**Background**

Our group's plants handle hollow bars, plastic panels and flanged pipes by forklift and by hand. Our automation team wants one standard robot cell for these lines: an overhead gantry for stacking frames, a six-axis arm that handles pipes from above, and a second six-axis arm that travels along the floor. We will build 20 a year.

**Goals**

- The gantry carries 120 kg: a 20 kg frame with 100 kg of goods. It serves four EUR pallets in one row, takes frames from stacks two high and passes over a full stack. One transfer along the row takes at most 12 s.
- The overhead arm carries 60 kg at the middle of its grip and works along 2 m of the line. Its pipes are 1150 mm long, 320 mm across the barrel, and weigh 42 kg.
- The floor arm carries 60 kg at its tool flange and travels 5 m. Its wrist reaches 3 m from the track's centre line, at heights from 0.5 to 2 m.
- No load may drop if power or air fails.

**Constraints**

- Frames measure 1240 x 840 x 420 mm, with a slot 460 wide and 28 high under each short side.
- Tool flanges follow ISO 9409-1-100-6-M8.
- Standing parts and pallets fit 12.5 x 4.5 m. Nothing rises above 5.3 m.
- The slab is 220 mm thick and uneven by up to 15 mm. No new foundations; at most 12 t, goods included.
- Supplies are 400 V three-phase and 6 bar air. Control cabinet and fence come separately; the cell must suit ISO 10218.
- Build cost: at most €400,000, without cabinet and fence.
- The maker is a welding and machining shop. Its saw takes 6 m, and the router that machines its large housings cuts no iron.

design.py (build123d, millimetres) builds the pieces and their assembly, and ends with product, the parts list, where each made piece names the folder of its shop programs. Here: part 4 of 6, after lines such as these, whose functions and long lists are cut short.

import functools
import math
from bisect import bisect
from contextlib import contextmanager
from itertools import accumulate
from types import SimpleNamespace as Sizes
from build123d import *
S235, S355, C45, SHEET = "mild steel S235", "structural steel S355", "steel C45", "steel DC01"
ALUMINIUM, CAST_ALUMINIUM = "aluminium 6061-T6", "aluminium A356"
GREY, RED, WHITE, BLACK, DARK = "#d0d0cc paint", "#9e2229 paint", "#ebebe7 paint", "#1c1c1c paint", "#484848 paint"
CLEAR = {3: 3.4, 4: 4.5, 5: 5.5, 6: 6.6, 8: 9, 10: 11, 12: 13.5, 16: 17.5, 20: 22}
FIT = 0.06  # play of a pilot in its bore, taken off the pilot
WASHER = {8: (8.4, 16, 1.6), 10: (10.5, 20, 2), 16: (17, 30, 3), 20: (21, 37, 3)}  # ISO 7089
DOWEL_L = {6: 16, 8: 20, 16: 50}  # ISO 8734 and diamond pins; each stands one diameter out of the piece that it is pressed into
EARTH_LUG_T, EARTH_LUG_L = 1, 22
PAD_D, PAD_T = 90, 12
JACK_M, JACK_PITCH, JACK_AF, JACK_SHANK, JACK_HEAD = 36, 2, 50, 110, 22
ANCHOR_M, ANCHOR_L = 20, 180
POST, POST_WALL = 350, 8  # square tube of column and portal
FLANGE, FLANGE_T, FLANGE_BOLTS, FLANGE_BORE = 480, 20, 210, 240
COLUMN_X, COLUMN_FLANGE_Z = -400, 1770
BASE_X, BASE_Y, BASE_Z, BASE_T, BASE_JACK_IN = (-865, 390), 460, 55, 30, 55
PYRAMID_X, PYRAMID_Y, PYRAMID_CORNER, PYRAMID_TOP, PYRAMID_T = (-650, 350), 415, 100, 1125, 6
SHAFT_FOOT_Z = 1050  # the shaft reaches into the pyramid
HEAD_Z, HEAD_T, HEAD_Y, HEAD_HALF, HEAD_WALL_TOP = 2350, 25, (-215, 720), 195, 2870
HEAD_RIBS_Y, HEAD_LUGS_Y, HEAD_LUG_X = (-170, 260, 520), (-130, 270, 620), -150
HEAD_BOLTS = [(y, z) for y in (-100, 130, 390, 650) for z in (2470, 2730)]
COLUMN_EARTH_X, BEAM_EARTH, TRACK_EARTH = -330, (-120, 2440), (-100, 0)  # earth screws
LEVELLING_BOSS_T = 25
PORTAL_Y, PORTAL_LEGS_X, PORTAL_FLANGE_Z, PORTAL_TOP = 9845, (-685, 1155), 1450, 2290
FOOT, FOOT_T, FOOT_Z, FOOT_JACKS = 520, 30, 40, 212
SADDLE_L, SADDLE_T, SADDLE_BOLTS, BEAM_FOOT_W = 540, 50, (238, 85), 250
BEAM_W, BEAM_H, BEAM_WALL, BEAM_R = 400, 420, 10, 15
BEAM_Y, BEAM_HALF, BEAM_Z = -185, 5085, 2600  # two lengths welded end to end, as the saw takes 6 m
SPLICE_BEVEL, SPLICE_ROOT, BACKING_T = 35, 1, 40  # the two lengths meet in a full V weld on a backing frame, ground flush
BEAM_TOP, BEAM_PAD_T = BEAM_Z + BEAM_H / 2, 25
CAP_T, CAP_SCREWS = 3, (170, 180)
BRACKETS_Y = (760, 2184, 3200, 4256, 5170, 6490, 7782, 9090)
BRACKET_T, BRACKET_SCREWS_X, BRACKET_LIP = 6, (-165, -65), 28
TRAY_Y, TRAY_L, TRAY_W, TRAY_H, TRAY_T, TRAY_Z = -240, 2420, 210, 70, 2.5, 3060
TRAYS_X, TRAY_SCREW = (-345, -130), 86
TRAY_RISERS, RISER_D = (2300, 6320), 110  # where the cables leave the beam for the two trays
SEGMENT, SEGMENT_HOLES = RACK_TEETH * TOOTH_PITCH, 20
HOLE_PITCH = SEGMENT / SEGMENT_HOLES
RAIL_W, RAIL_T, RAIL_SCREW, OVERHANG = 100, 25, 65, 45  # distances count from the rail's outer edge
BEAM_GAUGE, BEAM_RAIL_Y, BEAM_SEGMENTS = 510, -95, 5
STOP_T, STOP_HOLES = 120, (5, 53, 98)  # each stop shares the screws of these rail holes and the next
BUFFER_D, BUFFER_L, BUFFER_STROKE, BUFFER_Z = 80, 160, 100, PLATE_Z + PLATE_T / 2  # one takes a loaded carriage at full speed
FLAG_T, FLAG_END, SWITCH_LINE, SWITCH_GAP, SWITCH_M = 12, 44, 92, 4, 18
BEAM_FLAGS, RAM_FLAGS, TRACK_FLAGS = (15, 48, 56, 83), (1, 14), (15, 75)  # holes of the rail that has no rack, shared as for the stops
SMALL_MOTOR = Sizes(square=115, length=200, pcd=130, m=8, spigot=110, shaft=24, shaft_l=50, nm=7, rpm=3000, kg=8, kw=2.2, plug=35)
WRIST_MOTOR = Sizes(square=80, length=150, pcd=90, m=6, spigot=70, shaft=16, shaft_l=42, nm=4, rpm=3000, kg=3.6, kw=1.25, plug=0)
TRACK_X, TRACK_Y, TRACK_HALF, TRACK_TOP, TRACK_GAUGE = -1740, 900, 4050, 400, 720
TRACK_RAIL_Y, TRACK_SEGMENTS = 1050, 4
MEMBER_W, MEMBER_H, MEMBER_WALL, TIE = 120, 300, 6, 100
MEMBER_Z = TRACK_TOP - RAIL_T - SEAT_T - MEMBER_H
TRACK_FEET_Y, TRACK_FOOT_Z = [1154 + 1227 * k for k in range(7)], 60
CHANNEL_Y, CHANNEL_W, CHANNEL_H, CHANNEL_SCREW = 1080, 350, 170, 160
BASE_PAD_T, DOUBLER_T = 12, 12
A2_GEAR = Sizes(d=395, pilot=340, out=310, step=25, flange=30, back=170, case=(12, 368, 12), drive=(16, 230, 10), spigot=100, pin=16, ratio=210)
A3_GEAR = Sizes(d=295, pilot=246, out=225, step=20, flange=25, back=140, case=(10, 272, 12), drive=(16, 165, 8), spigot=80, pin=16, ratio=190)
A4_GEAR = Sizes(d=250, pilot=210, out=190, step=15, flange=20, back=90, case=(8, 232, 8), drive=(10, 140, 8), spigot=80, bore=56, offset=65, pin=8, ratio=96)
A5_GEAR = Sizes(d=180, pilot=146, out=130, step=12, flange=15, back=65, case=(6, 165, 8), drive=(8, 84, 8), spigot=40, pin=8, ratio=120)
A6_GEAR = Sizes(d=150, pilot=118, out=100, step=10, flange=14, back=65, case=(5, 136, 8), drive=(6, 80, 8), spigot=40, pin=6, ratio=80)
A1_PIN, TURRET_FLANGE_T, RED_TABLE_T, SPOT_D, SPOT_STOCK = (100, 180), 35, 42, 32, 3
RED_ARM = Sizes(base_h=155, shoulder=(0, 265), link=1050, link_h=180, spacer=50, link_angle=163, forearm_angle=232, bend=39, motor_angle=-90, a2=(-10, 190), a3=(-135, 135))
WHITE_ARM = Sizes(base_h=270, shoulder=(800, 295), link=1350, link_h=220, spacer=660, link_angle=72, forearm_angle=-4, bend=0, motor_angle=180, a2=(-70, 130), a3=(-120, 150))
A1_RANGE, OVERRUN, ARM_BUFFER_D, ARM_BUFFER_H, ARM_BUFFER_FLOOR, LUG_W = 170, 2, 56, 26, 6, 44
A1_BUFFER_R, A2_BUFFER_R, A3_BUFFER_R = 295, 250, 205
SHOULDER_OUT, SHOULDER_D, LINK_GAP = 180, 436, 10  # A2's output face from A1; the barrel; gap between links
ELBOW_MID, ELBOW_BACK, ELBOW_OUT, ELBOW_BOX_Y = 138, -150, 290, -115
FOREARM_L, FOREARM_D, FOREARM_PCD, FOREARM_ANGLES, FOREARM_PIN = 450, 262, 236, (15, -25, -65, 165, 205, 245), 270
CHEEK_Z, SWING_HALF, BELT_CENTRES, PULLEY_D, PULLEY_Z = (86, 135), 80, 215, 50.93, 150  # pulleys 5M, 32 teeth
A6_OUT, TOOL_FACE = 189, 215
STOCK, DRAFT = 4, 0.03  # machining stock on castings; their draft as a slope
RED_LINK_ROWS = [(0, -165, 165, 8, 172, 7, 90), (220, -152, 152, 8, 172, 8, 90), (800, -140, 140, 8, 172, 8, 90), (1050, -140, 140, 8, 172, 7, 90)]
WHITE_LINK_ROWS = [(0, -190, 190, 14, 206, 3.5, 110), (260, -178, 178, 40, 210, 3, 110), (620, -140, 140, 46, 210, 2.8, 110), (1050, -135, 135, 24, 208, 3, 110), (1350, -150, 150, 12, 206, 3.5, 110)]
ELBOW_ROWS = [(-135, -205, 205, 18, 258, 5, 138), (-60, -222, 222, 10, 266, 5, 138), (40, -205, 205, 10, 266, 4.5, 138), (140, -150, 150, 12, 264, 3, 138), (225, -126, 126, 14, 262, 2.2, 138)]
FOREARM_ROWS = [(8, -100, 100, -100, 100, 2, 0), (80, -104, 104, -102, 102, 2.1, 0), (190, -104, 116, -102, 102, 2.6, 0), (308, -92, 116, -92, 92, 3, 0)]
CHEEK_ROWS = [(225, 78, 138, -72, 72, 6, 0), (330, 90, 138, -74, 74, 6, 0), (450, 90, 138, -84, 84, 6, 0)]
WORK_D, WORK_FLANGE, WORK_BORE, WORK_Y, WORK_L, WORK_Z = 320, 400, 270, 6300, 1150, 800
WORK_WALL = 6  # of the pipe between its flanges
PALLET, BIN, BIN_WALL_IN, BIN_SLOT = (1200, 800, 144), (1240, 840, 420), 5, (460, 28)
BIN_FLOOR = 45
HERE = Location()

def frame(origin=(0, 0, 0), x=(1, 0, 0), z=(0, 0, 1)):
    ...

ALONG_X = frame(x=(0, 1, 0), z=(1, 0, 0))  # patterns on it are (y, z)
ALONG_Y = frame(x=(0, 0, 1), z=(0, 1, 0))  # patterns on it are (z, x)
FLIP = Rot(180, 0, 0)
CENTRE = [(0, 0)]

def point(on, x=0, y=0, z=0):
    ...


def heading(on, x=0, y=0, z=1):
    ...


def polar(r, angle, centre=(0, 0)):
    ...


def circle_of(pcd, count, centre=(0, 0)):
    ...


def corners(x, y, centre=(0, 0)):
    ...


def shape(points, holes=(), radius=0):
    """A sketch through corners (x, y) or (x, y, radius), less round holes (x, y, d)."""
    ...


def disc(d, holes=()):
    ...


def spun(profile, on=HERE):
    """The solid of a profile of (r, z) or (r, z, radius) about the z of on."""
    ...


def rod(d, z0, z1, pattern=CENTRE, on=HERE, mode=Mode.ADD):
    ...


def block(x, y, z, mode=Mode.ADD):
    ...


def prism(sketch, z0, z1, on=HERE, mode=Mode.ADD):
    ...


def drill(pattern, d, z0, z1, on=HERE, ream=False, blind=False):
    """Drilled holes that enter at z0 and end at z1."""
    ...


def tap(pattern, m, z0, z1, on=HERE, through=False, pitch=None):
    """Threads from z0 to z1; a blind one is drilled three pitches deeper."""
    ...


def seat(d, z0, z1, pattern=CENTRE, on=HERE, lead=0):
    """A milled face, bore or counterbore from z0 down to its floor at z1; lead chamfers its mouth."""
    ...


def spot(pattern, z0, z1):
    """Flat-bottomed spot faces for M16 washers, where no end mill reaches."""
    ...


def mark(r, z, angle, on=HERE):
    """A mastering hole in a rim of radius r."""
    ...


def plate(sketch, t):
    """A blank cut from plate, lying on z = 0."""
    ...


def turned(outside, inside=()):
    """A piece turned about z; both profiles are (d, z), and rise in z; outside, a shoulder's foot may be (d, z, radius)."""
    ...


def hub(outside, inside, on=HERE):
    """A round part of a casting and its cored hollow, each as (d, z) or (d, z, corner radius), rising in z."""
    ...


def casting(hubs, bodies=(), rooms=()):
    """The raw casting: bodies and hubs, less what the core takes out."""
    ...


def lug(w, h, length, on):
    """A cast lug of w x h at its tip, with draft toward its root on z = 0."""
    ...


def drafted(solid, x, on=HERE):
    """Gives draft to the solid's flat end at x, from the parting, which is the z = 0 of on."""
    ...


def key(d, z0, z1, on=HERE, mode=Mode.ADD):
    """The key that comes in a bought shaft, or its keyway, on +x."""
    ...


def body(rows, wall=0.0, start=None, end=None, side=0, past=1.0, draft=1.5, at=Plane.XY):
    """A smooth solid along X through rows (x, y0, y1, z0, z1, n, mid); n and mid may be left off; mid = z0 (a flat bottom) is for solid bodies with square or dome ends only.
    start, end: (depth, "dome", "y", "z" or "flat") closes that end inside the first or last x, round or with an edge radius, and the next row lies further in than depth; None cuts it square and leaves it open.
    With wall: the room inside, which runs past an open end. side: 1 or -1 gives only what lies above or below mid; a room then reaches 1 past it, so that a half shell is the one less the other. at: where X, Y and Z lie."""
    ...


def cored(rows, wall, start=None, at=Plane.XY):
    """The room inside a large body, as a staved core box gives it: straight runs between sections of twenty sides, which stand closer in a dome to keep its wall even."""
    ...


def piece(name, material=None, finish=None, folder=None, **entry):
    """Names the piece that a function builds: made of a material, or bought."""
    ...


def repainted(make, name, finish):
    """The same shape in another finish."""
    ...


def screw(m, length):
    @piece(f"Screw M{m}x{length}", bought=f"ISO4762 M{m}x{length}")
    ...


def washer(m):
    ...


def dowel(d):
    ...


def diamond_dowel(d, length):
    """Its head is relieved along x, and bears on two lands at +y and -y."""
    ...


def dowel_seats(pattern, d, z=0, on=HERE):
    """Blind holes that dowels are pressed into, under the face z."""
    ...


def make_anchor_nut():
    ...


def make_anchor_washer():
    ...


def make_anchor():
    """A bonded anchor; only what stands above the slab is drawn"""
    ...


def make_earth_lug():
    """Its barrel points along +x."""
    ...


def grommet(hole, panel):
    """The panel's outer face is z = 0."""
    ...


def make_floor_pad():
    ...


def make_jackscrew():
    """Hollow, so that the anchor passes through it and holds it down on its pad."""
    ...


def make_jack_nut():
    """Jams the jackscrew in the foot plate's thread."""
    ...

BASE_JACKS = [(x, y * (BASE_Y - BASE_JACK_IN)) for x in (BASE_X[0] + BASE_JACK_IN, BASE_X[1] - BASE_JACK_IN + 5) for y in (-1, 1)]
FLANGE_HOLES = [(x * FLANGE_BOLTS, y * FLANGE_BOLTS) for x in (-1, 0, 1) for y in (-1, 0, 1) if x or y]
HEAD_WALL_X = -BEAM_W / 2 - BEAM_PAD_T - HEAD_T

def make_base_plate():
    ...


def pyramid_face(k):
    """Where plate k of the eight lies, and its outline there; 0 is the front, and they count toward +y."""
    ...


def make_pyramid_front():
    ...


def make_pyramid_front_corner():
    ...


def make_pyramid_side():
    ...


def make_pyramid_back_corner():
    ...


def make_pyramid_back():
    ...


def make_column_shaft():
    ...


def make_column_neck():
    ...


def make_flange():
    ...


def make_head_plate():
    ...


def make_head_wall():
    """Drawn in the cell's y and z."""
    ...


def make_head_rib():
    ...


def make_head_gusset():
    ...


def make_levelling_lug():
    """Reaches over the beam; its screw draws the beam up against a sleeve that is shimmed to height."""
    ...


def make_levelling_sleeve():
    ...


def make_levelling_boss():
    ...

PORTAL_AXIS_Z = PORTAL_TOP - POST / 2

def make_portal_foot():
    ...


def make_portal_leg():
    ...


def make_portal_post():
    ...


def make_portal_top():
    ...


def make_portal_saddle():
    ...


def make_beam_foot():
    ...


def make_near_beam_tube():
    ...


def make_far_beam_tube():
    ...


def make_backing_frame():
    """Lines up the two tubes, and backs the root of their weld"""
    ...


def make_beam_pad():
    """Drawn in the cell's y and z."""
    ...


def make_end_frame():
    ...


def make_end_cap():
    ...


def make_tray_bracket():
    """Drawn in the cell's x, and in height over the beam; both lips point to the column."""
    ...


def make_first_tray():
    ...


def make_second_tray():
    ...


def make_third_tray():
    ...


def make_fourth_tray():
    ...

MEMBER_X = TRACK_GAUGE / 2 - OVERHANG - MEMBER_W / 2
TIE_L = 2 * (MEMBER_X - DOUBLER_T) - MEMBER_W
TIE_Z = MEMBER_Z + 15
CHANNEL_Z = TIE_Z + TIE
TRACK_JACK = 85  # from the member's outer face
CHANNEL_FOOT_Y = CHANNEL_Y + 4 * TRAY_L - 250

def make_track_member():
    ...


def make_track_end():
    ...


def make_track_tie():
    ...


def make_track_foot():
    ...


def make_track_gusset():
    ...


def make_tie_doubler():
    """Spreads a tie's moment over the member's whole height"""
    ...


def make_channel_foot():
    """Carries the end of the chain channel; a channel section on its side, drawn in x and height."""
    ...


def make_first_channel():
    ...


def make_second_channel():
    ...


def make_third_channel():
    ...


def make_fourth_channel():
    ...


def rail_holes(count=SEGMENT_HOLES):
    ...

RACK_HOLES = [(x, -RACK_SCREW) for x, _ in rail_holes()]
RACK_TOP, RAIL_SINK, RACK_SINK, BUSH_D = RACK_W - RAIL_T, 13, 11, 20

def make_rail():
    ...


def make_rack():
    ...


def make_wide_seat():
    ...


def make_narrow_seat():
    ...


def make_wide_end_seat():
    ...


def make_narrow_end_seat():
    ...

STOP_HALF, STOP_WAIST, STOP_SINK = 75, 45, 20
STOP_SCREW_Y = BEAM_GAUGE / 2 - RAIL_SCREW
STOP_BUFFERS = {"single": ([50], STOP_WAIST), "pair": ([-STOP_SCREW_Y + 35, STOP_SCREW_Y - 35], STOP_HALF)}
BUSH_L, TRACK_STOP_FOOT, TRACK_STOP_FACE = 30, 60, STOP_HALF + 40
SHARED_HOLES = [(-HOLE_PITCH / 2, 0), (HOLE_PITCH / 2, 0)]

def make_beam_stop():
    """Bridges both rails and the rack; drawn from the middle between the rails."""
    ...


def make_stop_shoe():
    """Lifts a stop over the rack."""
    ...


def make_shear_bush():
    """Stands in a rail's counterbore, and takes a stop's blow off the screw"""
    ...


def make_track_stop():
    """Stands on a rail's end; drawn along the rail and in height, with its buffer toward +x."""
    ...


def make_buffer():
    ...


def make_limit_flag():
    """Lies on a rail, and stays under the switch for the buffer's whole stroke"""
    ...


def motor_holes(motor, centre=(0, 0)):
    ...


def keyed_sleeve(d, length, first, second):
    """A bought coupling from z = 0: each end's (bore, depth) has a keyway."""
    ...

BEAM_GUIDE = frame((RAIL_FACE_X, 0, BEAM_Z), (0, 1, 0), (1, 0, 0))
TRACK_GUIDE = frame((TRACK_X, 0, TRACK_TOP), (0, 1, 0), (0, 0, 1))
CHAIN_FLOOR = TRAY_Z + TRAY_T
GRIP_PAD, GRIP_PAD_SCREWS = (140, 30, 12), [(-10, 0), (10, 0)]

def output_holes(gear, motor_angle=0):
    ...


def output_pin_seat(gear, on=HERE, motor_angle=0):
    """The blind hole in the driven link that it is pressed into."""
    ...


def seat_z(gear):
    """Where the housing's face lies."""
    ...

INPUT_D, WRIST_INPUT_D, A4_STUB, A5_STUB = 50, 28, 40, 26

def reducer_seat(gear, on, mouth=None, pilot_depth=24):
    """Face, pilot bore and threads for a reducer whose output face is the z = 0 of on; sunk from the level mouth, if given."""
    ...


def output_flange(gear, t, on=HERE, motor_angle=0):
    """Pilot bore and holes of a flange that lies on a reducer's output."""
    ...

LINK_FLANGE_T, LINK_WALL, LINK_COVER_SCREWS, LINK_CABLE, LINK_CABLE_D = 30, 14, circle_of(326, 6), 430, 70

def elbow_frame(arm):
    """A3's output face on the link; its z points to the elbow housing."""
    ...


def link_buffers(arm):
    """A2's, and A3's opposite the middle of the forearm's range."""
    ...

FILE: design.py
RED_EDGE = frame((535, -146, RED_ARM.link_h / 2), z=(0, -1, 0)) * Rot(0, 1, 0)  # the red link's outer edge, with its core holes
LINK_PLUGS, LINK_STRIP = [(-85, -32), (-85, 32)], [(55, 0), (115, 0)]


def link(arm, rows):
    """Lies on A2's output, z = 0; A3's reducer sits in its far end."""
    high, mid, t, a3 = arm.link_h, arm.link_h / 2, LINK_FLANGE_T, elbow_frame(arm)
    lean = lambda d: [(d - 2 * DRAFT * (mid + STOCK), -STOCK, 5), (d, mid), (d - 2 * DRAFT * (mid + STOCK), high + STOCK, 16)]
    narrow = [(rows[0][0] + 90, -120, 120, 34, high - 22, 4, mid), *rows[1:-1], *[(arm.link - x, -134, 134, 50, high - 14, 5, mid) for x in (165, 60)]]
    with BuildPart() as part:
        shoulder = hub(lean(416), [(A2_GEAR.spigot - 8, -STOCK), (A2_GEAR.spigot - 8, t + 3), (372, t + 3, 12), (376, high - 26, 12), (300, high - 24), (300, high + STOCK)])
        elbow = hub(lean(346), [(A3_GEAR.d - 8, -STOCK), (A3_GEAR.d - 8, 30), (A3_GEAR.pilot - 8, 30), (A3_GEAR.pilot - 8, 75), (306, 85, 10), (306, high - 22, 10), (236, high - 16), (236, high + STOCK)], Pos(arm.link, 0))
        bosses = [spun([(0, -STOCK), (34, -STOCK), (37, 54, 8), (0, 54)], Pos(*at)) for at in link_buffers(arm)]
        casting([shoulder, elbow], [body(rows), *bosses], [cored(narrow, LINK_WALL).cut(*bosses).solid()])
        for x, d in ((0, 430), (arm.link, 360)):
            seat(d, -STOCK, 0, [(x, 0)])
            seat(d, high + STOCK, high, [(x, 0)])
        output_flange(A2_GEAR, t + 3)
        seat(A2_GEAR.drive[1] + SPOT_D, t + 3, t)
        seat(80, -STOCK, 0, link_buffers(arm))
        tap(link_buffers(arm), 20, 0, 38)
        mark(205, 15, -90)
        mark(170, -25, 90, a3)
        tap(LINK_COVER_SCREWS, 6, high, high - 14)
        reducer_seat(A3_GEAR, a3, -LINK_GAP)
        drill([(arm.link - LINK_CABLE, 0)], 60, high, 0)  # the harness leaves here
        if arm is RED_ARM:
            drill(LINK_PLUGS + LINK_STRIP, 25, 2, -LINK_WALL - 12, RED_EDGE)
    return part.part


@piece("Red link", CAST_ALUMINIUM, RED)
def make_red_link():
    return link(RED_ARM, RED_LINK_ROWS)


@piece("White link", CAST_ALUMINIUM, WHITE)
def make_white_link():
    return link(WHITE_ARM, WHITE_LINK_ROWS)


@piece("Link strip", "TPE", "#383838 plastic", bought="oblong blanking cover 105 x 45 for two 25 mm holes", grams=25)
def make_link_strip():
    with BuildPart() as part:
        prism(shape(corners(52.5, 22.5, (sum(x for x, _ in LINK_STRIP) / 2, 0)), radius=8), 0, 4)
        rod(25.3, -10, 0, LINK_STRIP)
    return part.part


@piece("Red link cover", ALUMINIUM, RED, "link_cover")
def make_red_link_cover():
    with BuildPart() as part:
        plate(disc(352, [(0, 0, LINK_CABLE_D)] + [(*p, CLEAR[6]) for p in LINK_COVER_SCREWS]), 3)
    return part.part


ELBOW_AXIS = Pos(0, 0, ELBOW_MID) * ALONG_X
A4_FRAME = ELBOW_AXIS * Pos(0, 0, ELBOW_OUT)
ELBOW_FLANGE_T, ELBOW_COVER_SCREWS, ELBOW_BOX_SCREWS = 25, circle_of(252, 6), [(ELBOW_BOX_Y, side * 68) for side in (-1, 1)]


@piece("Red elbow", CAST_ALUMINIUM, RED, "elbow_housing")
def make_red_elbow():
    """Lies on A3's output, z = 0; A4's reducer sits in its front, and A4's motor and the junction box on its back."""
    top, mid, t, back, front = 2 * ELBOW_MID, ELBOW_MID, ELBOW_FLANGE_T + SPOT_STOCK, ELBOW_BACK - STOCK, ELBOW_OUT + seat_z(A4_GEAR) + STOCK
    ends, motor, buffer = dict(start=(22, "flat")), (A4_GEAR.offset, 0), polar(A3_BUFFER_R, 180 - RED_ARM.a3[1] - OVERRUN)
    with BuildPart() as part:
        pivot = hub([(276, -STOCK), (286, mid), (276, top + STOCK, 4)], [(A3_GEAR.spigot - 8, -STOCK), (A3_GEAR.spigot - 8, t), (236, t, 8), (240, top - 34), (228, top - 26), (228, top + STOCK)])
        nose = hub([(250, 150), (268, 200), (268, front)], [(A4_GEAR.pilot - 8, 120), (A4_GEAR.pilot - 8, front)], ELBOW_AXIS)
        motor_boss = hub([(168, back), (176, -110)], [(SMALL_MOTOR.spigot - 8, back), (SMALL_MOTOR.spigot - 8, -100)], ELBOW_AXIS * Pos(*motor))
        box_boss = hub([(164, back), (172, -110)], [(90, back), (90, -100)], ELBOW_AXIS * Pos(ELBOW_BOX_Y, 0))
        room = body([(x, y0, y1, max(z0, 16), min(z1, top - 18), *rest) for x, y0, y1, z0, z1, *rest in ELBOW_ROWS[:-1]] + [(190, -108, 108, 34, top - 34, 2.2, mid)], 12, **ends)
        stop = lug(60, 2 * buffer[1] - ARM_BUFFER_D, 79, Pos(buffer[0], 0, 80) * FLIP)
        casting([pivot, nose, motor_boss, box_boss], [drafted(body(ELBOW_ROWS, **ends), ELBOW_ROWS[0][0], Pos(0, 0, mid)), stop], [room])
        seat(290, -STOCK, 0)
        output_flange(A3_GEAR, t)
        seat(290, top + STOCK, top)
        tap(ELBOW_COVER_SCREWS, 6, top, top - 14)
        spot(output_holes(A3_GEAR), t + 1, ELBOW_FLANGE_T)
        mark(138, 10, 180)
        mark(134, -48, 90, A4_FRAME)
        seat(280, front, front - STOCK, on=ELBOW_AXIS)
        reducer_seat(A4_GEAR, A4_FRAME)
        seat(180, back, ELBOW_BACK, [motor, (ELBOW_BOX_Y, 0)], ELBOW_AXIS)
        seat(SMALL_MOTOR.spigot, ELBOW_BACK, ELBOW_BACK + 8, [motor], ELBOW_AXIS, 1)
        tap(motor_holes(SMALL_MOTOR, motor), SMALL_MOTOR.m, ELBOW_BACK, ELBOW_BACK + 18, ELBOW_AXIS)
        tap(ELBOW_BOX_SCREWS, 6, ELBOW_BACK, ELBOW_BACK + 14, ELBOW_AXIS)
    return part.part


@piece("Red elbow cover", ALUMINIUM, RED, "elbow_cover")
def make_red_elbow_cover():
    with BuildPart() as part:
        with BuildSketch(mode=Mode.PRIVATE) as vents:
            with GridLocations(1, 72, 1, 3):
                RectangleRounded(24, 52, 6)
        plate(disc(270, [(*p, CLEAR[6]) for p in ELBOW_COVER_SCREWS]).cut(*vents.faces()).face(), 3)
    return part.part


JUNCTION_H, JUNCTION_CABLE_D = 170, 56


@piece("Junction box", "aluminium", "#383838 paint", bought="junction box 160 x 110 x 170 for wrist motor plugs, 630 V 16 A, IP65", grams=1400)
def make_junction_box():
    """Stands on z = 0, open toward the housing."""
    with BuildPart() as part:
        prism(shape(corners(40, 80), [(0, y, CLEAR[6]) for _, y in ELBOW_BOX_SCREWS], 12), 0, 5)
        prism(shape(corners(62, 56), radius=24), 0, JUNCTION_H)
        prism(shape(corners(58, 52), radius=20), 0, JUNCTION_H - 4, mode=Mode.SUBTRACT)
        rod(JUNCTION_CABLE_D, JUNCTION_H - 4, JUNCTION_H, mode=Mode.SUBTRACT)
    return part.part


LINE_SHAFT = (ELBOW_BACK + 12, ELBOW_OUT - A4_GEAR.back - 4)


@piece("Line shaft", "aluminium", "aluminium", bought="servo line shaft 42 x 334, keyed bores 24, 30 N m", grams=900)
def make_line_shaft():
    return keyed_sleeve(42, LINE_SHAFT[1] - LINE_SHAFT[0], (24, SMALL_MOTOR.shaft_l - 12), (24, A4_STUB - 4))


FOREARM_HOLES, FOREARM_DOWEL, FOREARM_FLANGE_T, FOREARM_PILOT = [polar(FOREARM_PCD / 2, a) for a in FOREARM_ANGLES], [polar(FOREARM_PCD / 2, FOREARM_PIN)], 20, 170


def forearm_spacer(length):
    """Between A4's output and the forearm, along z."""
    raw, t, d = length + STOCK, 22, FOREARM_D
    waist = [(d - 4, 26, 6), (204, 40, 20), (200, length - 50, 20), (d - 4, length - 34, 6)] if length > 100 else [(d, length / 2)]
    with BuildPart() as part:
        casting([hub([(d - 2, -STOCK), *waist, (d - 2, raw)], [(A4_GEAR.spigot - 8, -STOCK), (A4_GEAR.spigot - 8, t), (FOREARM_PILOT - 8, t), (FOREARM_PILOT - 8, raw)])])
        seat(d + 10, -STOCK, 0)
        output_flange(A4_GEAR, t)
        seat(d + 10, raw, length)
        seat(FOREARM_PILOT, length, length - 8, lead=1)
        tap(FOREARM_HOLES, 10, length, length - 24)
        dowel_seats(FOREARM_DOWEL, 8, length)
        mark(d / 2 - 1, 10, 90)
    return part.part


@piece("Centring ring", ALUMINIUM, "aluminium")
def make_centring_ring():
    d = FOREARM_PILOT - FIT
    with BuildPart() as part:
        turned([(d - 2, -8), (d, -7), (d, 6.8), (d - 2, 7.8)], [(154, -8), (154, 7.8)])
    return part.part


@piece("Forearm adapter", CAST_ALUMINIUM, RED)
def make_forearm_adapter():
    return forearm_spacer(RED_ARM.spacer)


@piece("Forearm extension", CAST_ALUMINIUM, WHITE)
def make_forearm_extension():
    return forearm_spacer(WHITE_ARM.spacer)


A5_FRAME = Pos(FOREARM_L, 0, SWING_HALF) * FLIP
A5_MOTOR_X, A5_PLATE_T = FOREARM_L - BELT_CENTRES, 10
A5_PLATE_SCREWS = circle_of(130, 4)
BELT_COVER_SCREWS, WRIST_CABLE_Z = [(A5_MOTOR_X + BELT_CENTRES / 2 - 8, side * 48) for side in (-1, 1)], -55


@piece("Red forearm", CAST_ALUMINIUM, RED, "forearm")
def make_red_forearm():
    """Along x from its flange; it holds A5's motor, and one cheek carries A5's reducer."""
    (z0, z1), t = CHEEK_Z, FOREARM_FLANGE_T
    lying, ends = Plane((0, 0, 0), x_dir=(1, 0, 0), z_dir=(0, -1, 0)), dict(end=(45, "flat"))
    with BuildPart() as part:
        flange = hub([(FOREARM_D, -STOCK), (FOREARM_D, t, 4), (204, t), (190, t + 30)], [(FOREARM_PILOT - 8, -STOCK), (FOREARM_PILOT - 8, t + 40)], ALONG_X)
        motor_boss = hub([(150, 95), (164, 110), (164, z1 + STOCK)], [(112, 60), (112, z1 + STOCK)], Pos(A5_MOTOR_X, 0))
        cheek = hub([(204, z0), (204, z1 + STOCK)], [(A5_GEAR.d - 8, z0), (A5_GEAR.d - 8, z0 + 17), (A5_GEAR.pilot - 8, z0 + 17), (A5_GEAR.pilot - 8, z1 + STOCK)], Pos(FOREARM_L, 0))
        casting([flange, motor_boss, cheek], [drafted(body(FOREARM_ROWS, at=lying, **ends), FOREARM_ROWS[-1][0], lying.location), body(CHEEK_ROWS, at=lying)], [body([(40, *FOREARM_ROWS[0][1:]), *FOREARM_ROWS[1:]], 10, at=lying, **ends)])
        seat(FOREARM_D + 10, -STOCK, 0, on=ALONG_X)
        seat(FOREARM_PILOT, 0, 8, on=ALONG_X, lead=1)
        drill(FOREARM_HOLES, CLEAR[10], 0, t, ALONG_X)
        drill(FOREARM_DOWEL, 8, 0, t, ALONG_X, ream=True)
        mark(102, z1 - 15, 90, Pos(FOREARM_L, 0))
        for x, d in ((A5_MOTOR_X, 176), (A5_MOTOR_X + BELT_CENTRES / 2, 200), (FOREARM_L, 216)):
            seat(d, z1 + STOCK, z1, [(x, 0)])
        reducer_seat(A5_GEAR, A5_FRAME, SWING_HALF - z0, z1 - SWING_HALF + seat_z(A5_GEAR))
        tap([(A5_MOTOR_X + x, y) for x, y in A5_PLATE_SCREWS], 6, z1, z1 - 14)
        tap(BELT_COVER_SCREWS, 5, z1, z1 - 12)
        drill([(0, WRIST_CABLE_Z)], 30, FOREARM_ROWS[-1][0], FOREARM_ROWS[-1][0] - 30, ALONG_X)
    return part.part


@piece("Wrist motor plate", ALUMINIUM, "aluminium")
def make_wrist_motor_plate():
    """Its wide holes let it slide 2 each way, to tension the belt."""
    with BuildPart() as part:
        plate(disc(146, [(0, 0, WRIST_MOTOR.spigot - 6)]), A5_PLATE_T)
        drill(A5_PLATE_SCREWS, 10, A5_PLATE_T, 0)
        tap(motor_holes(WRIST_MOTOR), WRIST_MOTOR.m, 0, A5_PLATE_T, through=True)
        seat(WRIST_MOTOR.spigot, 0, A5_PLATE_T, lead=0.5)
    return part.part


BELT_W, PULLEY_W = 15, 19


@piece("Pulley", "aluminium", "aluminium", bought="timing pulley 5M, 32 teeth, for belt 15, keyed bore 16, tapped for a set screw", grams=90)
def make_pulley():
    """Its teeth and the belt's are left out"""
    tips, w = PULLEY_D - 1.14, PULLEY_W
    with BuildPart() as part:
        turned([(56, 0), (56, 1.5), (tips, 1.5), (tips, w - 1.5), (56, w - 1.5), (56, w)], [(16.02, 0), (16.02, w)])
        key(16, 0, w, mode=Mode.SUBTRACT)
        tap([(w / 2, 0)], 5, tips / 2, 7.5, ALONG_Y, through=True)
    return part.part


@piece("Belt", "rubber CR", "black rubber", bought="timing belt 5M, 590 long, 15 wide", grams=35)
def make_belt():
    with BuildPart() as part:
        with BuildSketch():
            SlotCenterToCenter(BELT_CENTRES, PULLEY_D + 2.3)
            SlotCenterToCenter(BELT_CENTRES, PULLEY_D - 1.14, mode=Mode.SUBTRACT)
        extrude(amount=BELT_W)
    return part.part


@piece("Red belt cover", "PA12", RED, "belt_cover")
def make_red_belt_cover():
    """Drawn on the cheek's face, from A5."""
    high, wall, posts = 46, 3, [(x - FOREARM_L, y) for x, y in BELT_COVER_SCREWS]
    with BuildPart() as part:
        for inset, mode in ((0, Mode.ADD), (wall, Mode.SUBTRACT)):
            with BuildSketch():
                with Locations((-BELT_CENTRES / 2, 0)):
                    SlotCenterToCenter(BELT_CENTRES, 160 - 2 * inset)
            room = extrude(amount=high - inset, mode=Mode.PRIVATE).solid()
            add(room.fillet(20 - inset, room.faces().sort_by(Axis.Z)[-1].edges()), mode=mode)
        rod(16, 0, high - 1, posts)
        drill(posts, CLEAR[5], high, 0)
        seat(10, high, 6, posts)
    return part.part


A6_FRAME = ALONG_X * Pos(0, 0, A6_OUT)
SWING_FLANGE_T, SWING_COVER_SCREWS, SWING_BACK, SWING_CABLE_D = 20, circle_of(157, 4), -96, 20


@piece("Red swing housing", CAST_ALUMINIUM, RED, "swing_housing")
def make_red_swing_housing():
    """About A5; its nose along x holds A6's motor and reducer."""
    half, t, front = SWING_HALF, SWING_FLANGE_T, A6_OUT + seat_z(A6_GEAR) + STOCK
    with BuildPart() as part:
        barrel = hub([(178, -half - STOCK), (178, half + STOCK)], [(138, -half - STOCK), (138, -half + 20), (154, -half + 28), (154, half - t - 3, 8), (A5_GEAR.spigot - 8, half - t - 3), (A5_GEAR.spigot - 8, half + STOCK)])
        nose = hub([(90, SWING_BACK), (100, -70), (134, -20), (140, 110), (152, 130), (152, front)], [(44, SWING_BACK), (44, -60), (A6_GEAR.pilot - 8, -30), (A6_GEAR.pilot - 8, front)], ALONG_X)
        casting([barrel, nose])
        seat(186, half + STOCK, half)
        output_flange(A5_GEAR, t + 3, Pos(0, 0, half) * FLIP)
        seat(186, -half - STOCK, -half)
        seat(A5_GEAR.drive[1] + 18, half - t - 3, half - t)
        tap(SWING_COVER_SCREWS, 5, -half, 12 - half)
        seat(160, front, front - STOCK, on=ALONG_X)
        reducer_seat(A6_GEAR, A6_FRAME, pilot_depth=26)
        mark(89, half - 6, 90)
        mark(76, -32, 270, A6_FRAME)
    return part.part


@piece("Red swing cover", ALUMINIUM, RED, "swing_cover")
def make_red_swing_cover():
    with BuildPart() as part:
        plate(disc(174, [(0, 0, SWING_CABLE_D)] + [(*p, CLEAR[5]) for p in SWING_COVER_SCREWS]), 3)
    return part.part


TOOL_SCREWS, TOOL_PIN = [polar(50, 60 * k) for k in range(6)], [polar(50, 90)]


@piece("Tool flange", C45, "steel")
def make_tool_flange():
    """ISO 9409-1-100-6-M8, with its 63 H7 recess and 8 H7 pin hole."""
    t = TOOL_FACE - A6_OUT
    with BuildPart() as part:
        turned([(123, 0), (125, 1), (125, t - 1), (123, t)], [(A6_GEAR.spigot + 2, 0), (A6_GEAR.spigot, 1), (A6_GEAR.spigot, t - 7), (63, t - 7), (63, t - 1), (65, t)])
        drill(output_holes(A6_GEAR), CLEAR[6], t, 0)
        seat(11, t, t - 7, output_holes(A6_GEAR))
        output_pin_seat(A6_GEAR)
        tap(TOOL_SCREWS, 8, t, 0, through=True)
        dowel_seats(TOOL_PIN, 8, t)
        mark(62.5, t / 2, 270)
    return part.part


make_white_link_cover = repainted(make_red_link_cover, "White link cover", WHITE)
make_white_elbow = repainted(make_red_elbow, "White elbow", WHITE)
make_white_elbow_cover = repainted(make_red_elbow_cover, "White elbow cover", WHITE)
make_white_junction_box = repainted(make_junction_box, "White junction box", WHITE)
make_white_forearm = repainted(make_red_forearm, "White forearm", WHITE)
make_white_belt_cover = repainted(make_red_belt_cover, "White belt cover", WHITE)
make_white_swing_housing = repainted(make_red_swing_housing, "White swing housing", WHITE)
make_white_swing_cover = repainted(make_red_swing_cover, "White swing cover", WHITE)

# ================================================================ the red arm's gripper, drawn on the tool flange
TONGS = "parallel gripper 200, double-acting air cylinder with 24 V valve and a spring that keeps it shut, stroke 30 a jaw, 2700 N at 6 bar"
TONGS_H, TONGS_X, TONGS_STROKE, TONGS_JAW = 130, 105, 30, 70
TONGS_SCREWS = [(TONGS_X - 15, 0), (TONGS_X + 15, 0)]


def tongs_guide(gap):
    return shape([(-18 - gap, TONGS_H + 1), (-18 - gap, TONGS_H - 14 + gap), (-28 - gap, TONGS_H - 14 + gap), (-28 - gap, TONGS_H - 34 - gap), (28 + gap, TONGS_H - 34 - gap), (28 + gap, TONGS_H - 14 + gap),
                  (18 + gap, TONGS_H - 14 + gap), (18 + gap, TONGS_H + 1)])


@piece("Gripper body", "aluminium", "aluminium", bought=TONGS, grams=5200)
def make_gripper_body():
    with BuildPart() as part:
        turned([(61, -5), (63 - FIT, -4), (63 - FIT, 0), (125, 0), (125, 14), (76, 14), (76, 50)])
        prism(shape(corners(155, 34), radius=8), 50, TONGS_H)
        for side in (0, 180):
            prism(tongs_guide(0.05), TONGS_X - TONGS_JAW / 2 - TONGS_STROKE, TONGS_X + TONGS_JAW / 2, Rot(0, 0, side) * ALONG_X, Mode.SUBTRACT)
        drill([p for p in TOOL_SCREWS if abs(p[1]) > 1], CLEAR[8], 14, 0)
        drill(TOOL_PIN, 8, 14, 0, ream=True)
    return part.part


@piece("Gripper jaw", "steel", "steel", bought=TONGS, grams=700)
def make_gripper_jaw():
    with BuildPart() as part:
        prism(tongs_guide(0), TONGS_X - TONGS_JAW / 2, TONGS_X + TONGS_JAW / 2, ALONG_X)
        tap(TONGS_SCREWS, 10, TONGS_H + 1, TONGS_H - 19)
    return part.part


VEE_T, VEE_ANGLE, VEE_FLANK, VEE_CENTRE, VEE_CLOSING = 36, 70, 80, TONGS_H + 196, 26  # open, the pads pass the tube with 11 to spare
GRIP_PAD_AT = 63
VEE_APEX = (WORK_D / 2 + GRIP_PAD[2]) / math.sin(math.radians(VEE_ANGLE)) + VEE_CLOSING, VEE_CENTRE
GRIP_PAD_PLACES = [frame((*polar(GRIP_PAD_AT, 180 - side * VEE_ANGLE, VEE_APEX), VEE_T / 2), (0, 0, 1), (*polar(1, 180 + side * (90 - VEE_ANGLE)), 0)) for side in (-1, 1)]


@piece("Vee finger", ALUMINIUM, DARK)
def make_vee_finger():
    """Drawn in the gripper's x and z; it closes on the tube."""
    foot, heel, back = TONGS_H + 1, TONGS_X + TONGS_JAW / 2, VEE_APEX[0] + 28
    near, tip = (polar(VEE_FLANK, 180 - side * VEE_ANGLE, VEE_APEX) for side in (-1, 1))
    with BuildPart() as part:
        plate(shape([(heel - TONGS_JAW, foot), (heel + 30, foot, 10), (back, VEE_CENTRE - 90, 40), (back, VEE_CENTRE + 30, 40), (*polar(25, 90 - VEE_ANGLE, tip), 10), tip, (*VEE_APEX, 10),
                     near, (heel + 4, foot + 30, 8), (heel - TONGS_JAW, foot + 30, 6)]), VEE_T)
        drill([(VEE_T / 2, x) for x, _ in TONGS_SCREWS], CLEAR[10], foot + 30, foot, ALONG_Y)
        for place in GRIP_PAD_PLACES:
            tap(GRIP_PAD_SCREWS, 6, 0, -14, place)
    return part.part


@piece("Grip pad", "steel", "black rubber", bought="gripper pad 140 x 30 x 12, nitrile face on a steel back", grams=290)
def make_grip_pad():
    """Long enough to keep the tube from tipping"""
    with BuildPart() as part:
        prism(shape(corners(GRIP_PAD[0] / 2, GRIP_PAD[1] / 2), radius=4), 0, GRIP_PAD[2])
        drill(GRIP_PAD_SCREWS, CLEAR[6], GRIP_PAD[2], 0)
        seat(11, GRIP_PAD[2], 5, GRIP_PAD_SCREWS)
    return part.part


# ================================================================ what the cell works on
@piece("Pallet", "pine", "#b08a68 pine", bought="EUR 1 pallet 1200 x 800 x 144", grams=25000, prop=True)
def make_pallet():
    x, y, z = PALLET[0] / 2, PALLET[1] / 2, PALLET[2]
    rows, cross = [(-y, 100 - y), (-72.5, 72.5), (y - 100, y)], [(-x, 145 - x), (-72.5, 72.5), (x - 145, x)]
    with BuildPart() as part:
        for row in rows:
            block((-x, x), row, (0, 22))
            for span in cross:
                block(span, row, (22, 100))
        for span in cross:
            block(span, (-y, y), (100, 122))
        for row in [(-y, 145 - y), (-214, -114), (-72.5, 72.5), (114, 214), (y - 145, y)]:
            block((-x, x), row, (122, z))
    return part.part


@piece("Stacking frame", "PP", "#6b7079 plastic", bought="twin-wall stacking frame for EUR pallets, 1240 x 840 x 420, with floor, corner posts and lifting slots", grams=20000, prop=True)
def make_stacking_frame():
    """Carries 100 kg of goods; its hollow walls and floor are drawn solid"""
    x, y, z = BIN[0] / 2, BIN[1] / 2, BIN[2]
    with BuildPart() as part:
        prism(shape(corners(x - BIN_WALL_IN, y - BIN_WALL_IN), radius=10), 0, z)
        for a, b in corners(x - 55, y - 55):
            prism(shape(corners(55, 55, (a, b)), radius=14), 0, z)
        prism(shape(corners(x - 32, y - 32), radius=10), BIN_FLOOR, z, mode=Mode.SUBTRACT)
        block((-x, x), (-BIN_SLOT[0] / 2, BIN_SLOT[0] / 2), (0, BIN_SLOT[1]), Mode.SUBTRACT)
    return part.part


@piece("Bar bundle", "steel", "#242424 paint", bought="bundle of 27 black hollow bars 100 x 40 x 1.5, 1080 long, on spacers", grams=100000, prop=True)
def make_bar_bundle():
    """One frame's load."""
    with BuildPart() as part:
        for z in range(0, 315, 105):
            for x in (-350, 350):
                block((x - 15, x + 15), (-365, 365), (z, z + 5))
            for k in range(-4, 5):
                prism(shape(corners(20, 50, (86 * k, z + 55))) - shape(corners(18.5, 48.5, (86 * k, z + 55))), -540, 540, ALONG_X)
    return part.part


@piece("Blank stack", "PVC", "#303030 plastic", bought="stack of black foamed PVC blanks, 1160 x 760, 430 kg a cubic metre", grams=100000, prop=True)
def make_blank_stack():
    with BuildPart() as part:
        prism(shape(corners(580, 380), radius=20), 0, 265)
    return part.part


@piece("Workpiece", "aluminium", "aluminium", bought="flanged aluminium pipe spool DN300, 1150 long", grams=42000, prop=True)
def make_workpiece():
    with BuildPart() as part:
        turned([(WORK_FLANGE, 0), (WORK_FLANGE, 35), (WORK_D + 20, 40), (WORK_D, 70), (WORK_D, WORK_L - 130), (WORK_FLANGE - 20, WORK_L - 110), (WORK_FLANGE - 20, WORK_L - 40), (WORK_FLANGE + 20, WORK_L - 35), (WORK_FLANGE + 20, WORK_L)],
               [(WORK_BORE, 0), (WORK_BORE, 35), (WORK_D - 2 * WORK_WALL, 70), (WORK_D - 2 * WORK_WALL, WORK_L - 70), (WORK_BORE, WORK_L - 35), (WORK_BORE, WORK_L)])
    return part.part


# ================================================================ where the copies stand, and the order in which they go in
PLACES, BODIES, JOINS, ORDER, MOUNTED = {}, {"frame": []}, [], [], []
JOINTS, COUPLES, DRIVES, STOPS = [], [], [], []
STEPS = [ORDER]
UP, DOWN = Vector(0, 0, 1), Vector(0, 0, -1)


def listed(vector):
    return [round(v, 5) for v in vector]


def stand(make, body, place):
    PLACES.setdefault(make.name, []).append(place)
    name = f"{make.name}-{len(PLACES[make.name])}"
    BODIES.setdefault(body, []).append(name)
    return name


def step(names, way, travel, **more):
    STEPS[-1].append({"put": list(names), "from": listed(way), "travel": travel, **more} if STEPS[-1] else {"put": list(names)})


def put(make, body, place, way=None, travel=120, **more):
    """One copy, which comes in along its own z unless way is given."""
    name = stand(make, body, place)
    step([name], way or heading(place), travel, **more)
    return name


def put_all(make, body, places, way=None, travel=120, **more):
    names = [stand(make, body, place) for place in places]
    step(names, way or heading(places[0]), travel, **more)
    return names


def put_unit(parts, way, travel=120):
    """The parts (make, body, place) of one bought unit."""
    names = [stand(*part) for part in parts]
    step(names, way, travel)
    return names


def screws(m, length, body, on, pattern, z, head=1, **more):
    """Screws whose heads bear on the level z of on, and look toward +z (1) or -z (-1)."""
    return put_all(screw(m, length), body, [on * Pos(x, y, z) * (HERE if head > 0 else FLIP) for x, y in pattern], travel=length + 5, **more)


def washers_and_screws(m, length, body, on, pattern, z, head=1):
    """On cast aluminium each head has a hardened washer."""
    put_all(washer(m), body, [on * Pos(x, y, z) * (HERE if head > 0 else FLIP) for x, y in pattern], travel=10)
    screws(m, length, body, on, pattern, z + head * WASHER[m][2], head)


def dowels(d, body, on, pattern, holder):
    join("press", holder, *put_all(dowel(d), body, [on * Pos(*p) for p in pattern], travel=DOWEL_L[d]))


def clocking_dowel(d, body, on, pattern, holder, head=1, lengths=DOWEL_L):
    """Beside a pilot or a round dowel on the z of on; it is pressed in with its relief toward that, and its head toward +z (1) or -z (-1)."""
    (x, y), = pattern
    place = on * Pos(x, y) * Rot(0, 0, math.degrees(math.atan2(y, x))) * (HERE if head > 0 else FLIP)
    join("press", holder, put(diamond_dowel(d, lengths[d]), body, place, travel=lengths[d]))


def connector(socket, plug, body, at):
    """Gives its place."""
    put(socket, body, at, travel=35)
    if plug:
        put(plug, body, at, travel=20)
    return at


def earth(at):
    """An earth screw with its lug, on bare metal; gives the lug's place."""
    put(make_earth_lug, "frame", at, travel=10)
    screws(6, 10, "frame", at, CENTRE, EARTH_LUG_T)
    return at


def line_hole(hole, panel, body, at):
    put(grommet(hole, panel), body, at, travel=panel + 10)


@contextmanager
def group(name, way, travel):
    """What is built aside, and then goes in as one."""
    STEPS.append([])
    yield
    ORDER.append({"group": name, "steps": STEPS.pop()})
    STEPS[-1].append({"put": ["@" + name], "from": listed(way), "travel": travel} if STEPS[-1] else {"put": ["@" + name]})


def join(how, first, *others):
    JOINS.extend([first, other, how] for other in others)


def weld(make, body, place, onto, way=None, travel=120):
    """MAG fillet welds."""
    name = put(make, body, place, way, travel)
    join("weld", name, *onto)
    return name


def joint(name, kind, on, moves, place, span=None):
    JOINTS.append({"name": name, "type": kind, "on": on, "moves": moves, "at": listed(point(place)), "axis": listed(heading(place)), **({"range": [round(v, 2) for v in span]} if span else {})})


def on_feet(name, places):
    """Pads and anchors for a weldment that is lowered onto them."""
    for place in places:
        MOUNTED.append(put(make_floor_pad, "frame", place))
        # The anchor is really bonded into the slab, 170 deep, and only passes through its pad
        join("glue", put(make_anchor, "frame", place * Pos(0, 0, ANCHOR_L)), MOUNTED[-1])
    return group(name, UP, 400)

def jackscrews(places, top):
    """Their nuts are tightened on the foot plate's top once it is level."""
    put_all(make_jack_nut, "frame", [place * Pos(0, 0, top) for place in places], travel=20)
    put_all(make_jackscrew, "frame", [place * Pos(0, 0, PAD_T) for place in places])


def tighten(places):
    top = PAD_T + JACK_SHANK + JACK_HEAD
    put_all(make_anchor_washer, "frame", [place * Pos(0, 0, top) for place in places], travel=60)
    put_all(make_anchor_nut, "frame", [place * Pos(0, 0, top + 3) for place in places], travel=60)


def bolt_flanges(at):
    for x, y in FLANGE_HOLES:
        for make, place in ((screw(20, 60), at * Pos(x, y, FLANGE_T)), (make_anchor_nut, at * Pos(x, y, -FLANGE_T) * FLIP)):
            STEPS[-1].append({"put": [stand(make, "frame", place)], "path": [listed(heading(place) * 70), [2 * x, 2 * y, 0]]})


ACROSS = frame(x=(1, 0, 0), z=(0, -1, 0))  # for plates drawn in the cell's x and z
X, Y = Vector(1, 0, 0), Vector(0, 1, 0)


def build_column():
    feet = [Pos(x, y) for x, y in BASE_JACKS]
    with on_feet("column", feet):
        base = put(make_base_plate, "frame", Pos(0, 0, BASE_Z))
        mirrored = lambda k: Location(Plane(mirror_point(point(face(k))), x_dir=mirror_point(heading(face(k), 1, 0, 0)), z_dir=-mirror_point(heading(face(k))))) * Pos(0, 0, -PYRAMID_T)
        face, mirror_point = lambda k: pyramid_face(k)[0], lambda v: Vector(v.X, -v.Y, v.Z)
        kinds = [make_pyramid_front, make_pyramid_front_corner, make_pyramid_side, make_pyramid_back_corner, make_pyramid_back]
        plates = []
        for k in range(8):
            place = face(k) if k < 5 else mirrored(8 - k)
            plates.append(weld(kinds[min(k, 8 - k)], "frame", place, [base, *plates[-1:], *plates[:k == 7]], heading(face(k))))
        shaft = weld(make_column_shaft, "frame", Pos(COLUMN_X, 0, SHAFT_FOOT_Z), plates[::2])
        weld(make_flange, "frame", Pos(COLUMN_X, 0, COLUMN_FLANGE_Z - FLANGE_T), [shaft])
        jackscrews(feet, BASE_Z + BASE_T)
    tighten(feet)
    CELL.column_earth = earth(frame((COLUMN_EARTH_X, BASE_Y, BASE_Z + BASE_T / 2), DOWN, Y))
    with group("head", UP, 100):
        flange = put(make_flange, "frame", Pos(COLUMN_X, 0, COLUMN_FLANGE_Z))
        neck = weld(make_column_neck, "frame", Pos(COLUMN_X, 0, COLUMN_FLANGE_Z + FLANGE_T), [flange])
        top = weld(make_head_plate, "frame", Pos(0, 0, HEAD_Z), [neck])
        for x in (COLUMN_X - POST / 2 + 25, COLUMN_X + POST / 2 - 40):
            weld(make_head_gusset, "frame", frame((x + 15, POST / 2, HEAD_Z), Y, -X), [neck, top], Y)
        wall = weld(make_head_wall, "frame", Pos(HEAD_WALL_X, 0, 0) * ALONG_X, [top], UP)
        for y in HEAD_RIBS_Y:
            weld(make_head_rib, "frame", frame((HEAD_WALL_X, y, HEAD_Z + HEAD_T), -X, Y), [top, wall], -X)
        for y in HEAD_LUGS_Y:
            weld(make_levelling_lug, "frame", Pos(HEAD_WALL_X, y, HEAD_WALL_TOP), [wall])
    bolt_flanges(Pos(COLUMN_X, 0, COLUMN_FLANGE_Z))


def build_portal():
    for k, x in enumerate(PORTAL_LEGS_X):
        at = Pos(x, PORTAL_Y)
        feet = [at * Pos(*p) for p in corners(FOOT_JACKS, FOOT_JACKS)]
        with on_feet(f"portal leg {k + 1}", feet):
            foot = put(make_portal_foot, "frame", at * Pos(0, 0, FOOT_Z))
            leg = weld(make_portal_leg, "frame", at * Pos(0, 0, FOOT_Z + FOOT_T), [foot])
            weld(make_flange, "frame", at * Pos(0, 0, PORTAL_FLANGE_Z - FLANGE_T), [leg])
            jackscrews(feet, FOOT_Z + FOOT_T)
        tighten(feet)
    with group("portal top", UP, 100):
        top = put(make_portal_top, "frame", frame((PORTAL_LEGS_X[0], PORTAL_Y, PORTAL_AXIS_Z), UP, X))
        for x, turn in zip(PORTAL_LEGS_X, (0, 180)):
            post = weld(make_portal_post, "frame", Pos(x, PORTAL_Y, PORTAL_FLANGE_Z + FLANGE_T) * Rot(0, 0, turn), [top], DOWN)
            weld(make_flange, "frame", Pos(x, PORTAL_Y, PORTAL_FLANGE_Z), [post], DOWN)
        weld(make_portal_saddle, "frame", Pos(0, PORTAL_Y, PORTAL_TOP), [top])
    for x in PORTAL_LEGS_X:
        bolt_flanges(Pos(x, PORTAL_Y, PORTAL_FLANGE_Z))


def rail_places(guide, gauge, start, lengths):
    """The frames of butted lengths on the rack's side, and on the other."""
    ends = list(accumulate(lengths, initial=start))
    return [guide * Pos(x, gauge / 2) for x in ends[:-1]], [guide * Pos(x, -gauge / 2) * Rot(0, 0, 180) for x in ends[1:]]


def weld_seats(guide, gauge, start, count, carriers):
    """Stitch welds; the strips' joints lie under the middles of the rails. carriers gives the tubes under a strip on that side."""
    lengths, kinds = [SEGMENT / 2, *[SEGMENT] * (count - 1), SEGMENT / 2], ((make_wide_seat, make_wide_end_seat), (make_narrow_seat, make_narrow_end_seat))
    for side, row in enumerate(rail_places(guide, gauge, start, lengths)):
        for place, length in zip(row, lengths):
            weld(kinds[side][length < SEGMENT], "frame", place, carriers(side, sorted(point(place, x).Y for x in (0, length))))


def own_holes(first, count, side, shared):
    """A rail's holes, counted along the whole guide from first, less each shared one and the next."""
    numbers = range(first, first + count)[::1 - 2 * side]
    return [p for p, n in zip(rail_holes(count), numbers) if n not in shared and n - 1 not in shared]


def fit_flags(body, guide, gauge, start, holes, length):
    for n in holes:
        at = guide * Pos(start + (n + 1) * HOLE_PITCH, RAIL_SCREW - gauge / 2)
        put(make_limit_flag, body, at, travel=20)
        screws(12, length, body, at, SHARED_HOLES, FLAG_T)


def lay_rails(guide, gauge, start, count, stops, flags):
    """Rails and racks, each pushed against its seat's shoulder; the stops bring their own screws."""
    places = rail_places(guide, gauge, start, [SEGMENT] * count)
    for side, row in enumerate(places):
        for k, place in enumerate(row):
            put(make_rail, "frame", place)
            screws(12, 30, "frame", place, own_holes(k * SEGMENT_HOLES, SEGMENT_HOLES, side, stops + flags * side), -RAIL_SINK)
    fit_flags("frame", guide, gauge, start, flags, 55)
    racks = []
    for place in places[0]:
        racks.append(put(make_rack, "frame", place))
        screws(10, 45, "frame", place, RACK_HOLES, RACK_TOP - RACK_SINK)
    return racks


def build_beam():
    guide = BEAM_GUIDE, BEAM_GAUGE, BEAM_RAIL_Y, BEAM_SEGMENTS
    seam, ends = BEAM_Y + BEAM_HALF, [frame((0, BEAM_Y, BEAM_Z), X, -Y), frame((0, BEAM_Y + 2 * BEAM_HALF, BEAM_Z), X, Y)]
    with group("beam", X, 600):
        near = put(make_near_beam_tube, "frame", frame((0, BEAM_Y, BEAM_Z), UP, Y))
        backing = weld(make_backing_frame, "frame", frame((0, seam - BACKING_T / 2, BEAM_Z), X, Y), [near])
        far = weld(make_far_beam_tube, "frame", frame((0, seam, BEAM_Z), UP, Y), [near, backing])
        weld_seats(*guide, lambda side, ys: [near] * (ys[0] < seam) + [far] * (ys[1] > seam))
        weld(make_beam_pad, "frame", Pos(-BEAM_W / 2 - BEAM_PAD_T, 0, 0) * ALONG_X, [near], -X)
        weld(make_beam_foot, "frame", Pos(0, PORTAL_Y, PORTAL_TOP + SADDLE_T), [far], DOWN)
        for y in HEAD_LUGS_Y:
            weld(make_levelling_boss, "frame", Pos(HEAD_LUG_X, y, BEAM_TOP), [near])
        for end, carrier in zip(ends, (near, far)):
            weld(make_end_frame, "frame", end * Pos(0, 0, -12), [carrier])
    screws(20, 45, "frame", ALONG_X, HEAD_BOLTS, HEAD_WALL_X, -1)
    screws(20, 90, "frame", Pos(0, PORTAL_Y), corners(*SADDLE_BOLTS), PORTAL_TOP + 2 * SADDLE_T)
    put_all(make_levelling_sleeve, "frame", [Pos(HEAD_LUG_X, y, BEAM_TOP + LEVELLING_BOSS_T) for y in HEAD_LUGS_Y], X)
    screws(16, 75, "frame", HERE, [(HEAD_LUG_X, y) for y in HEAD_LUGS_Y], HEAD_WALL_TOP + 20)
    line_hole(RISER_D - 10, BEAM_WALL, "frame", Pos(TRAYS_X[1] + 10, TRAY_RISERS[0], BEAM_TOP))
    line_hole(RISER_D, BEAM_WALL, "frame", frame((-BEAM_W / 2, TRAY_RISERS[1], BEAM_Z), Y, -X))
    CELL.beam_earth = earth(frame((*BEAM_EARTH, BEAM_TOP), -Y))
    for end in ends:
        put(make_end_cap, "frame", end)
        screws(6, 12, "frame", end, corners(*CAP_SCREWS), CAP_T)
    return lay_rails(*guide, STOP_HOLES, BEAM_FLAGS)


def fit_beam_stops():
    """Gives the buffers: the ram carriage's two, then the arm carriage's."""
    buffers = []
    for n, faces in zip(STOP_HOLES, ([(1, "single")], [(-1, "single"), (1, "pair")], [(-1, "pair")])):
        at, holes = BEAM_GUIDE * Pos(BEAM_RAIL_Y + (n + 1) * HOLE_PITCH, 0), corners(HOLE_PITCH / 2, STOP_SCREW_Y)
        put_all(make_shear_bush, "frame", [at * Pos(*p, -RAIL_SINK) for p in holes], travel=20)
        with group(f"stop at hole {n}", X, 120):
            bridge = put(make_beam_stop, "frame", at * Pos(0, 0, STOP_SINK))
            for side in (-1, 1):
                weld(make_stop_shoe, "frame", at * Pos(0, side * STOP_SCREW_Y), [bridge], -X)
        screws(12, 160, "frame", at, holes, STOP_T)
        for side, kind in faces:
            ys, x = STOP_BUFFERS[kind]
            names = put_all(make_buffer, "frame", [at * Pos(side * x, y, BUFFER_Z) * Rot(0, 90 * side, 0) for y in ys], travel=25)
            buffers.append((names[-1], point(at, side * (x + BUFFER_L)).Y))
    return buffers


def build_tray():
    """Each tray shares one pair of screws with a chain's fixed end."""
    for y in BRACKETS_Y:
        put(make_tray_bracket, "frame", Pos(0, y, BEAM_TOP) * ACROSS, UP)
        screws(8, 16, "frame", HERE, [(x, y - BRACKET_LIP) for x in BRACKET_SCREWS_X], BEAM_TOP + BRACKET_T)
    for x, shared, riser in zip(TRAYS_X, (BRACKETS_Y[5], BRACKETS_Y[1]), TRAY_RISERS[::-1]):
        for k, make in enumerate((make_first_tray, make_second_tray, make_third_tray, make_fourth_tray)):
            put(make, "frame", frame((x, TRAY_Y + k * TRAY_L, TRAY_Z), Y, UP))
        screws(6, 10, "frame", HERE, [(x + side * TRAY_SCREW, y - BRACKET_LIP) for y in BRACKETS_Y if y != shared for side in (-1, 1)], CHAIN_FLOOR)
        line_hole(RISER_D, TRAY_T, "frame", Pos(x, riser, CHAIN_FLOOR))


TRACK_STOP_HOLES = (0, TRACK_SEGMENTS * SEGMENT_HOLES - 2)


def weld_tie(y, member):
    """A tie between its two doublers; gives the second."""
    doubler = lambda x, onto: weld(make_tie_doubler, "frame", Pos(x, y, MEMBER_Z + MEMBER_H / 2) * ALONG_X, [onto])
    first = doubler(TRACK_X - TIE_L / 2 - DOUBLER_T, member)
    return doubler(TRACK_X + TIE_L / 2, weld(make_track_tie, "frame", frame((TRACK_X - TIE_L / 2, y, TIE_Z + TIE / 2), UP, X), [first]))


def build_track():
    guide = TRACK_GUIDE, TRACK_GAUGE, TRACK_RAIL_Y, TRACK_SEGMENTS
    seam, outer = TRACK_Y + TRACK_HALF, MEMBER_X + MEMBER_W / 2
    brackets = [(side, y, Pos(TRACK_X, y) * Rot(0, 0, 180 - 180 * side) * Pos(outer, 0)) for y in TRACK_FEET_Y for side in (0, 1)]
    feet = [at * Pos(TRACK_JACK, 0) for _, _, at in brackets]
    with on_feet("track", feet):
        members = []
        for side in (-1, 1):
            x, z = TRACK_X + side * MEMBER_X, MEMBER_Z + MEMBER_H / 2
            ties = [weld_tie(y, members[0][y > seam]) for y in TRACK_FEET_Y] if members else []
            pair = []
            for start in (TRACK_Y, seam):
                pair.append(weld(make_track_member, "frame", frame((x, start, z), UP, Y), pair + [tie for tie, y in zip(ties, TRACK_FEET_Y) if start < y < start + TRACK_HALF], X * side))
            weld(make_track_end, "frame", frame((x, TRACK_Y, z), UP, -Y), pair[:1])
            weld(make_track_end, "frame", frame((x, seam + TRACK_HALF, z), UP, Y), pair[1:])
            members.append(pair)
        weld_seats(*guide, lambda side, ys: members[side][:1] * (ys[0] < seam - 50) + members[side][1:] * (ys[1] > seam + 50))
        for side, y, at in brackets:
            foot = weld(make_track_foot, "frame", at * Pos(0, 0, TRACK_FOOT_Z + 10), [members[side][y > seam]], heading(at, 1, 0, 0))
            for offset in (-70, 80):
                weld(make_track_gusset, "frame", at * Pos(0, offset, TRACK_FOOT_Z + 35) * ACROSS, [foot, members[side][y > seam]], heading(at, 1, 0, 0))
        jackscrews(feet, TRACK_FOOT_Z + 35)
    tighten(feet)
    CELL.track_earth = earth(frame((TRACK_X + MEMBER_X, TRACK_Y, MEMBER_Z + MEMBER_H / 2), UP, -Y) * Pos(*TRACK_EARTH, 6) * Rot(0, 0, 180))
    MOUNTED.append(put(make_channel_foot, "frame", Pos(TRACK_X, CHANNEL_FOOT_Y + 35) * ACROSS, UP))
    for k, make in enumerate((make_first_channel, make_second_channel, make_third_channel, make_fourth_channel)):
        put(make, "frame", frame((TRACK_X, CHANNEL_Y + k * TRAY_L, CHANNEL_Z), Y, UP), travel=300)
    screws(6, 10, "frame", HERE, [(TRACK_X + side * CHANNEL_SCREW, y) for y in (*TRACK_FEET_Y, CHANNEL_FOOT_Y) if y != TRACK_FEET_Y[4] for side in (-1, 1)], CHANNEL_Z + TRAY_T)
    return lay_rails(*guide, TRACK_STOP_HOLES, TRACK_FLAGS)


def fit_track_stops():
    buffers = []
    for n, turn in zip(TRACK_STOP_HOLES, (0, 180)):
        for side in (-1, 1):
            at = TRACK_GUIDE * Pos(TRACK_RAIL_Y + (n + 1) * HOLE_PITCH, side * (TRACK_GAUGE / 2 - RAIL_SCREW)) * Rot(0, 0, turn)
            put_all(make_shear_bush, "frame", [at * Pos(*p, -RAIL_SINK) for p in SHARED_HOLES], travel=20)
            put(make_track_stop, "frame", at * Pos(0, 30) * ACROSS, UP)
            screws(12, 100, "frame", at, SHARED_HOLES, TRACK_STOP_FOOT)
            name = put(make_buffer, "frame", at * Pos(TRACK_STOP_FACE, 0, BUFFER_Z) * Rot(0, 90, 0), travel=25)
        buffers.append((name, point(at, TRACK_STOP_FACE + BUFFER_L).Y))
    return buffers
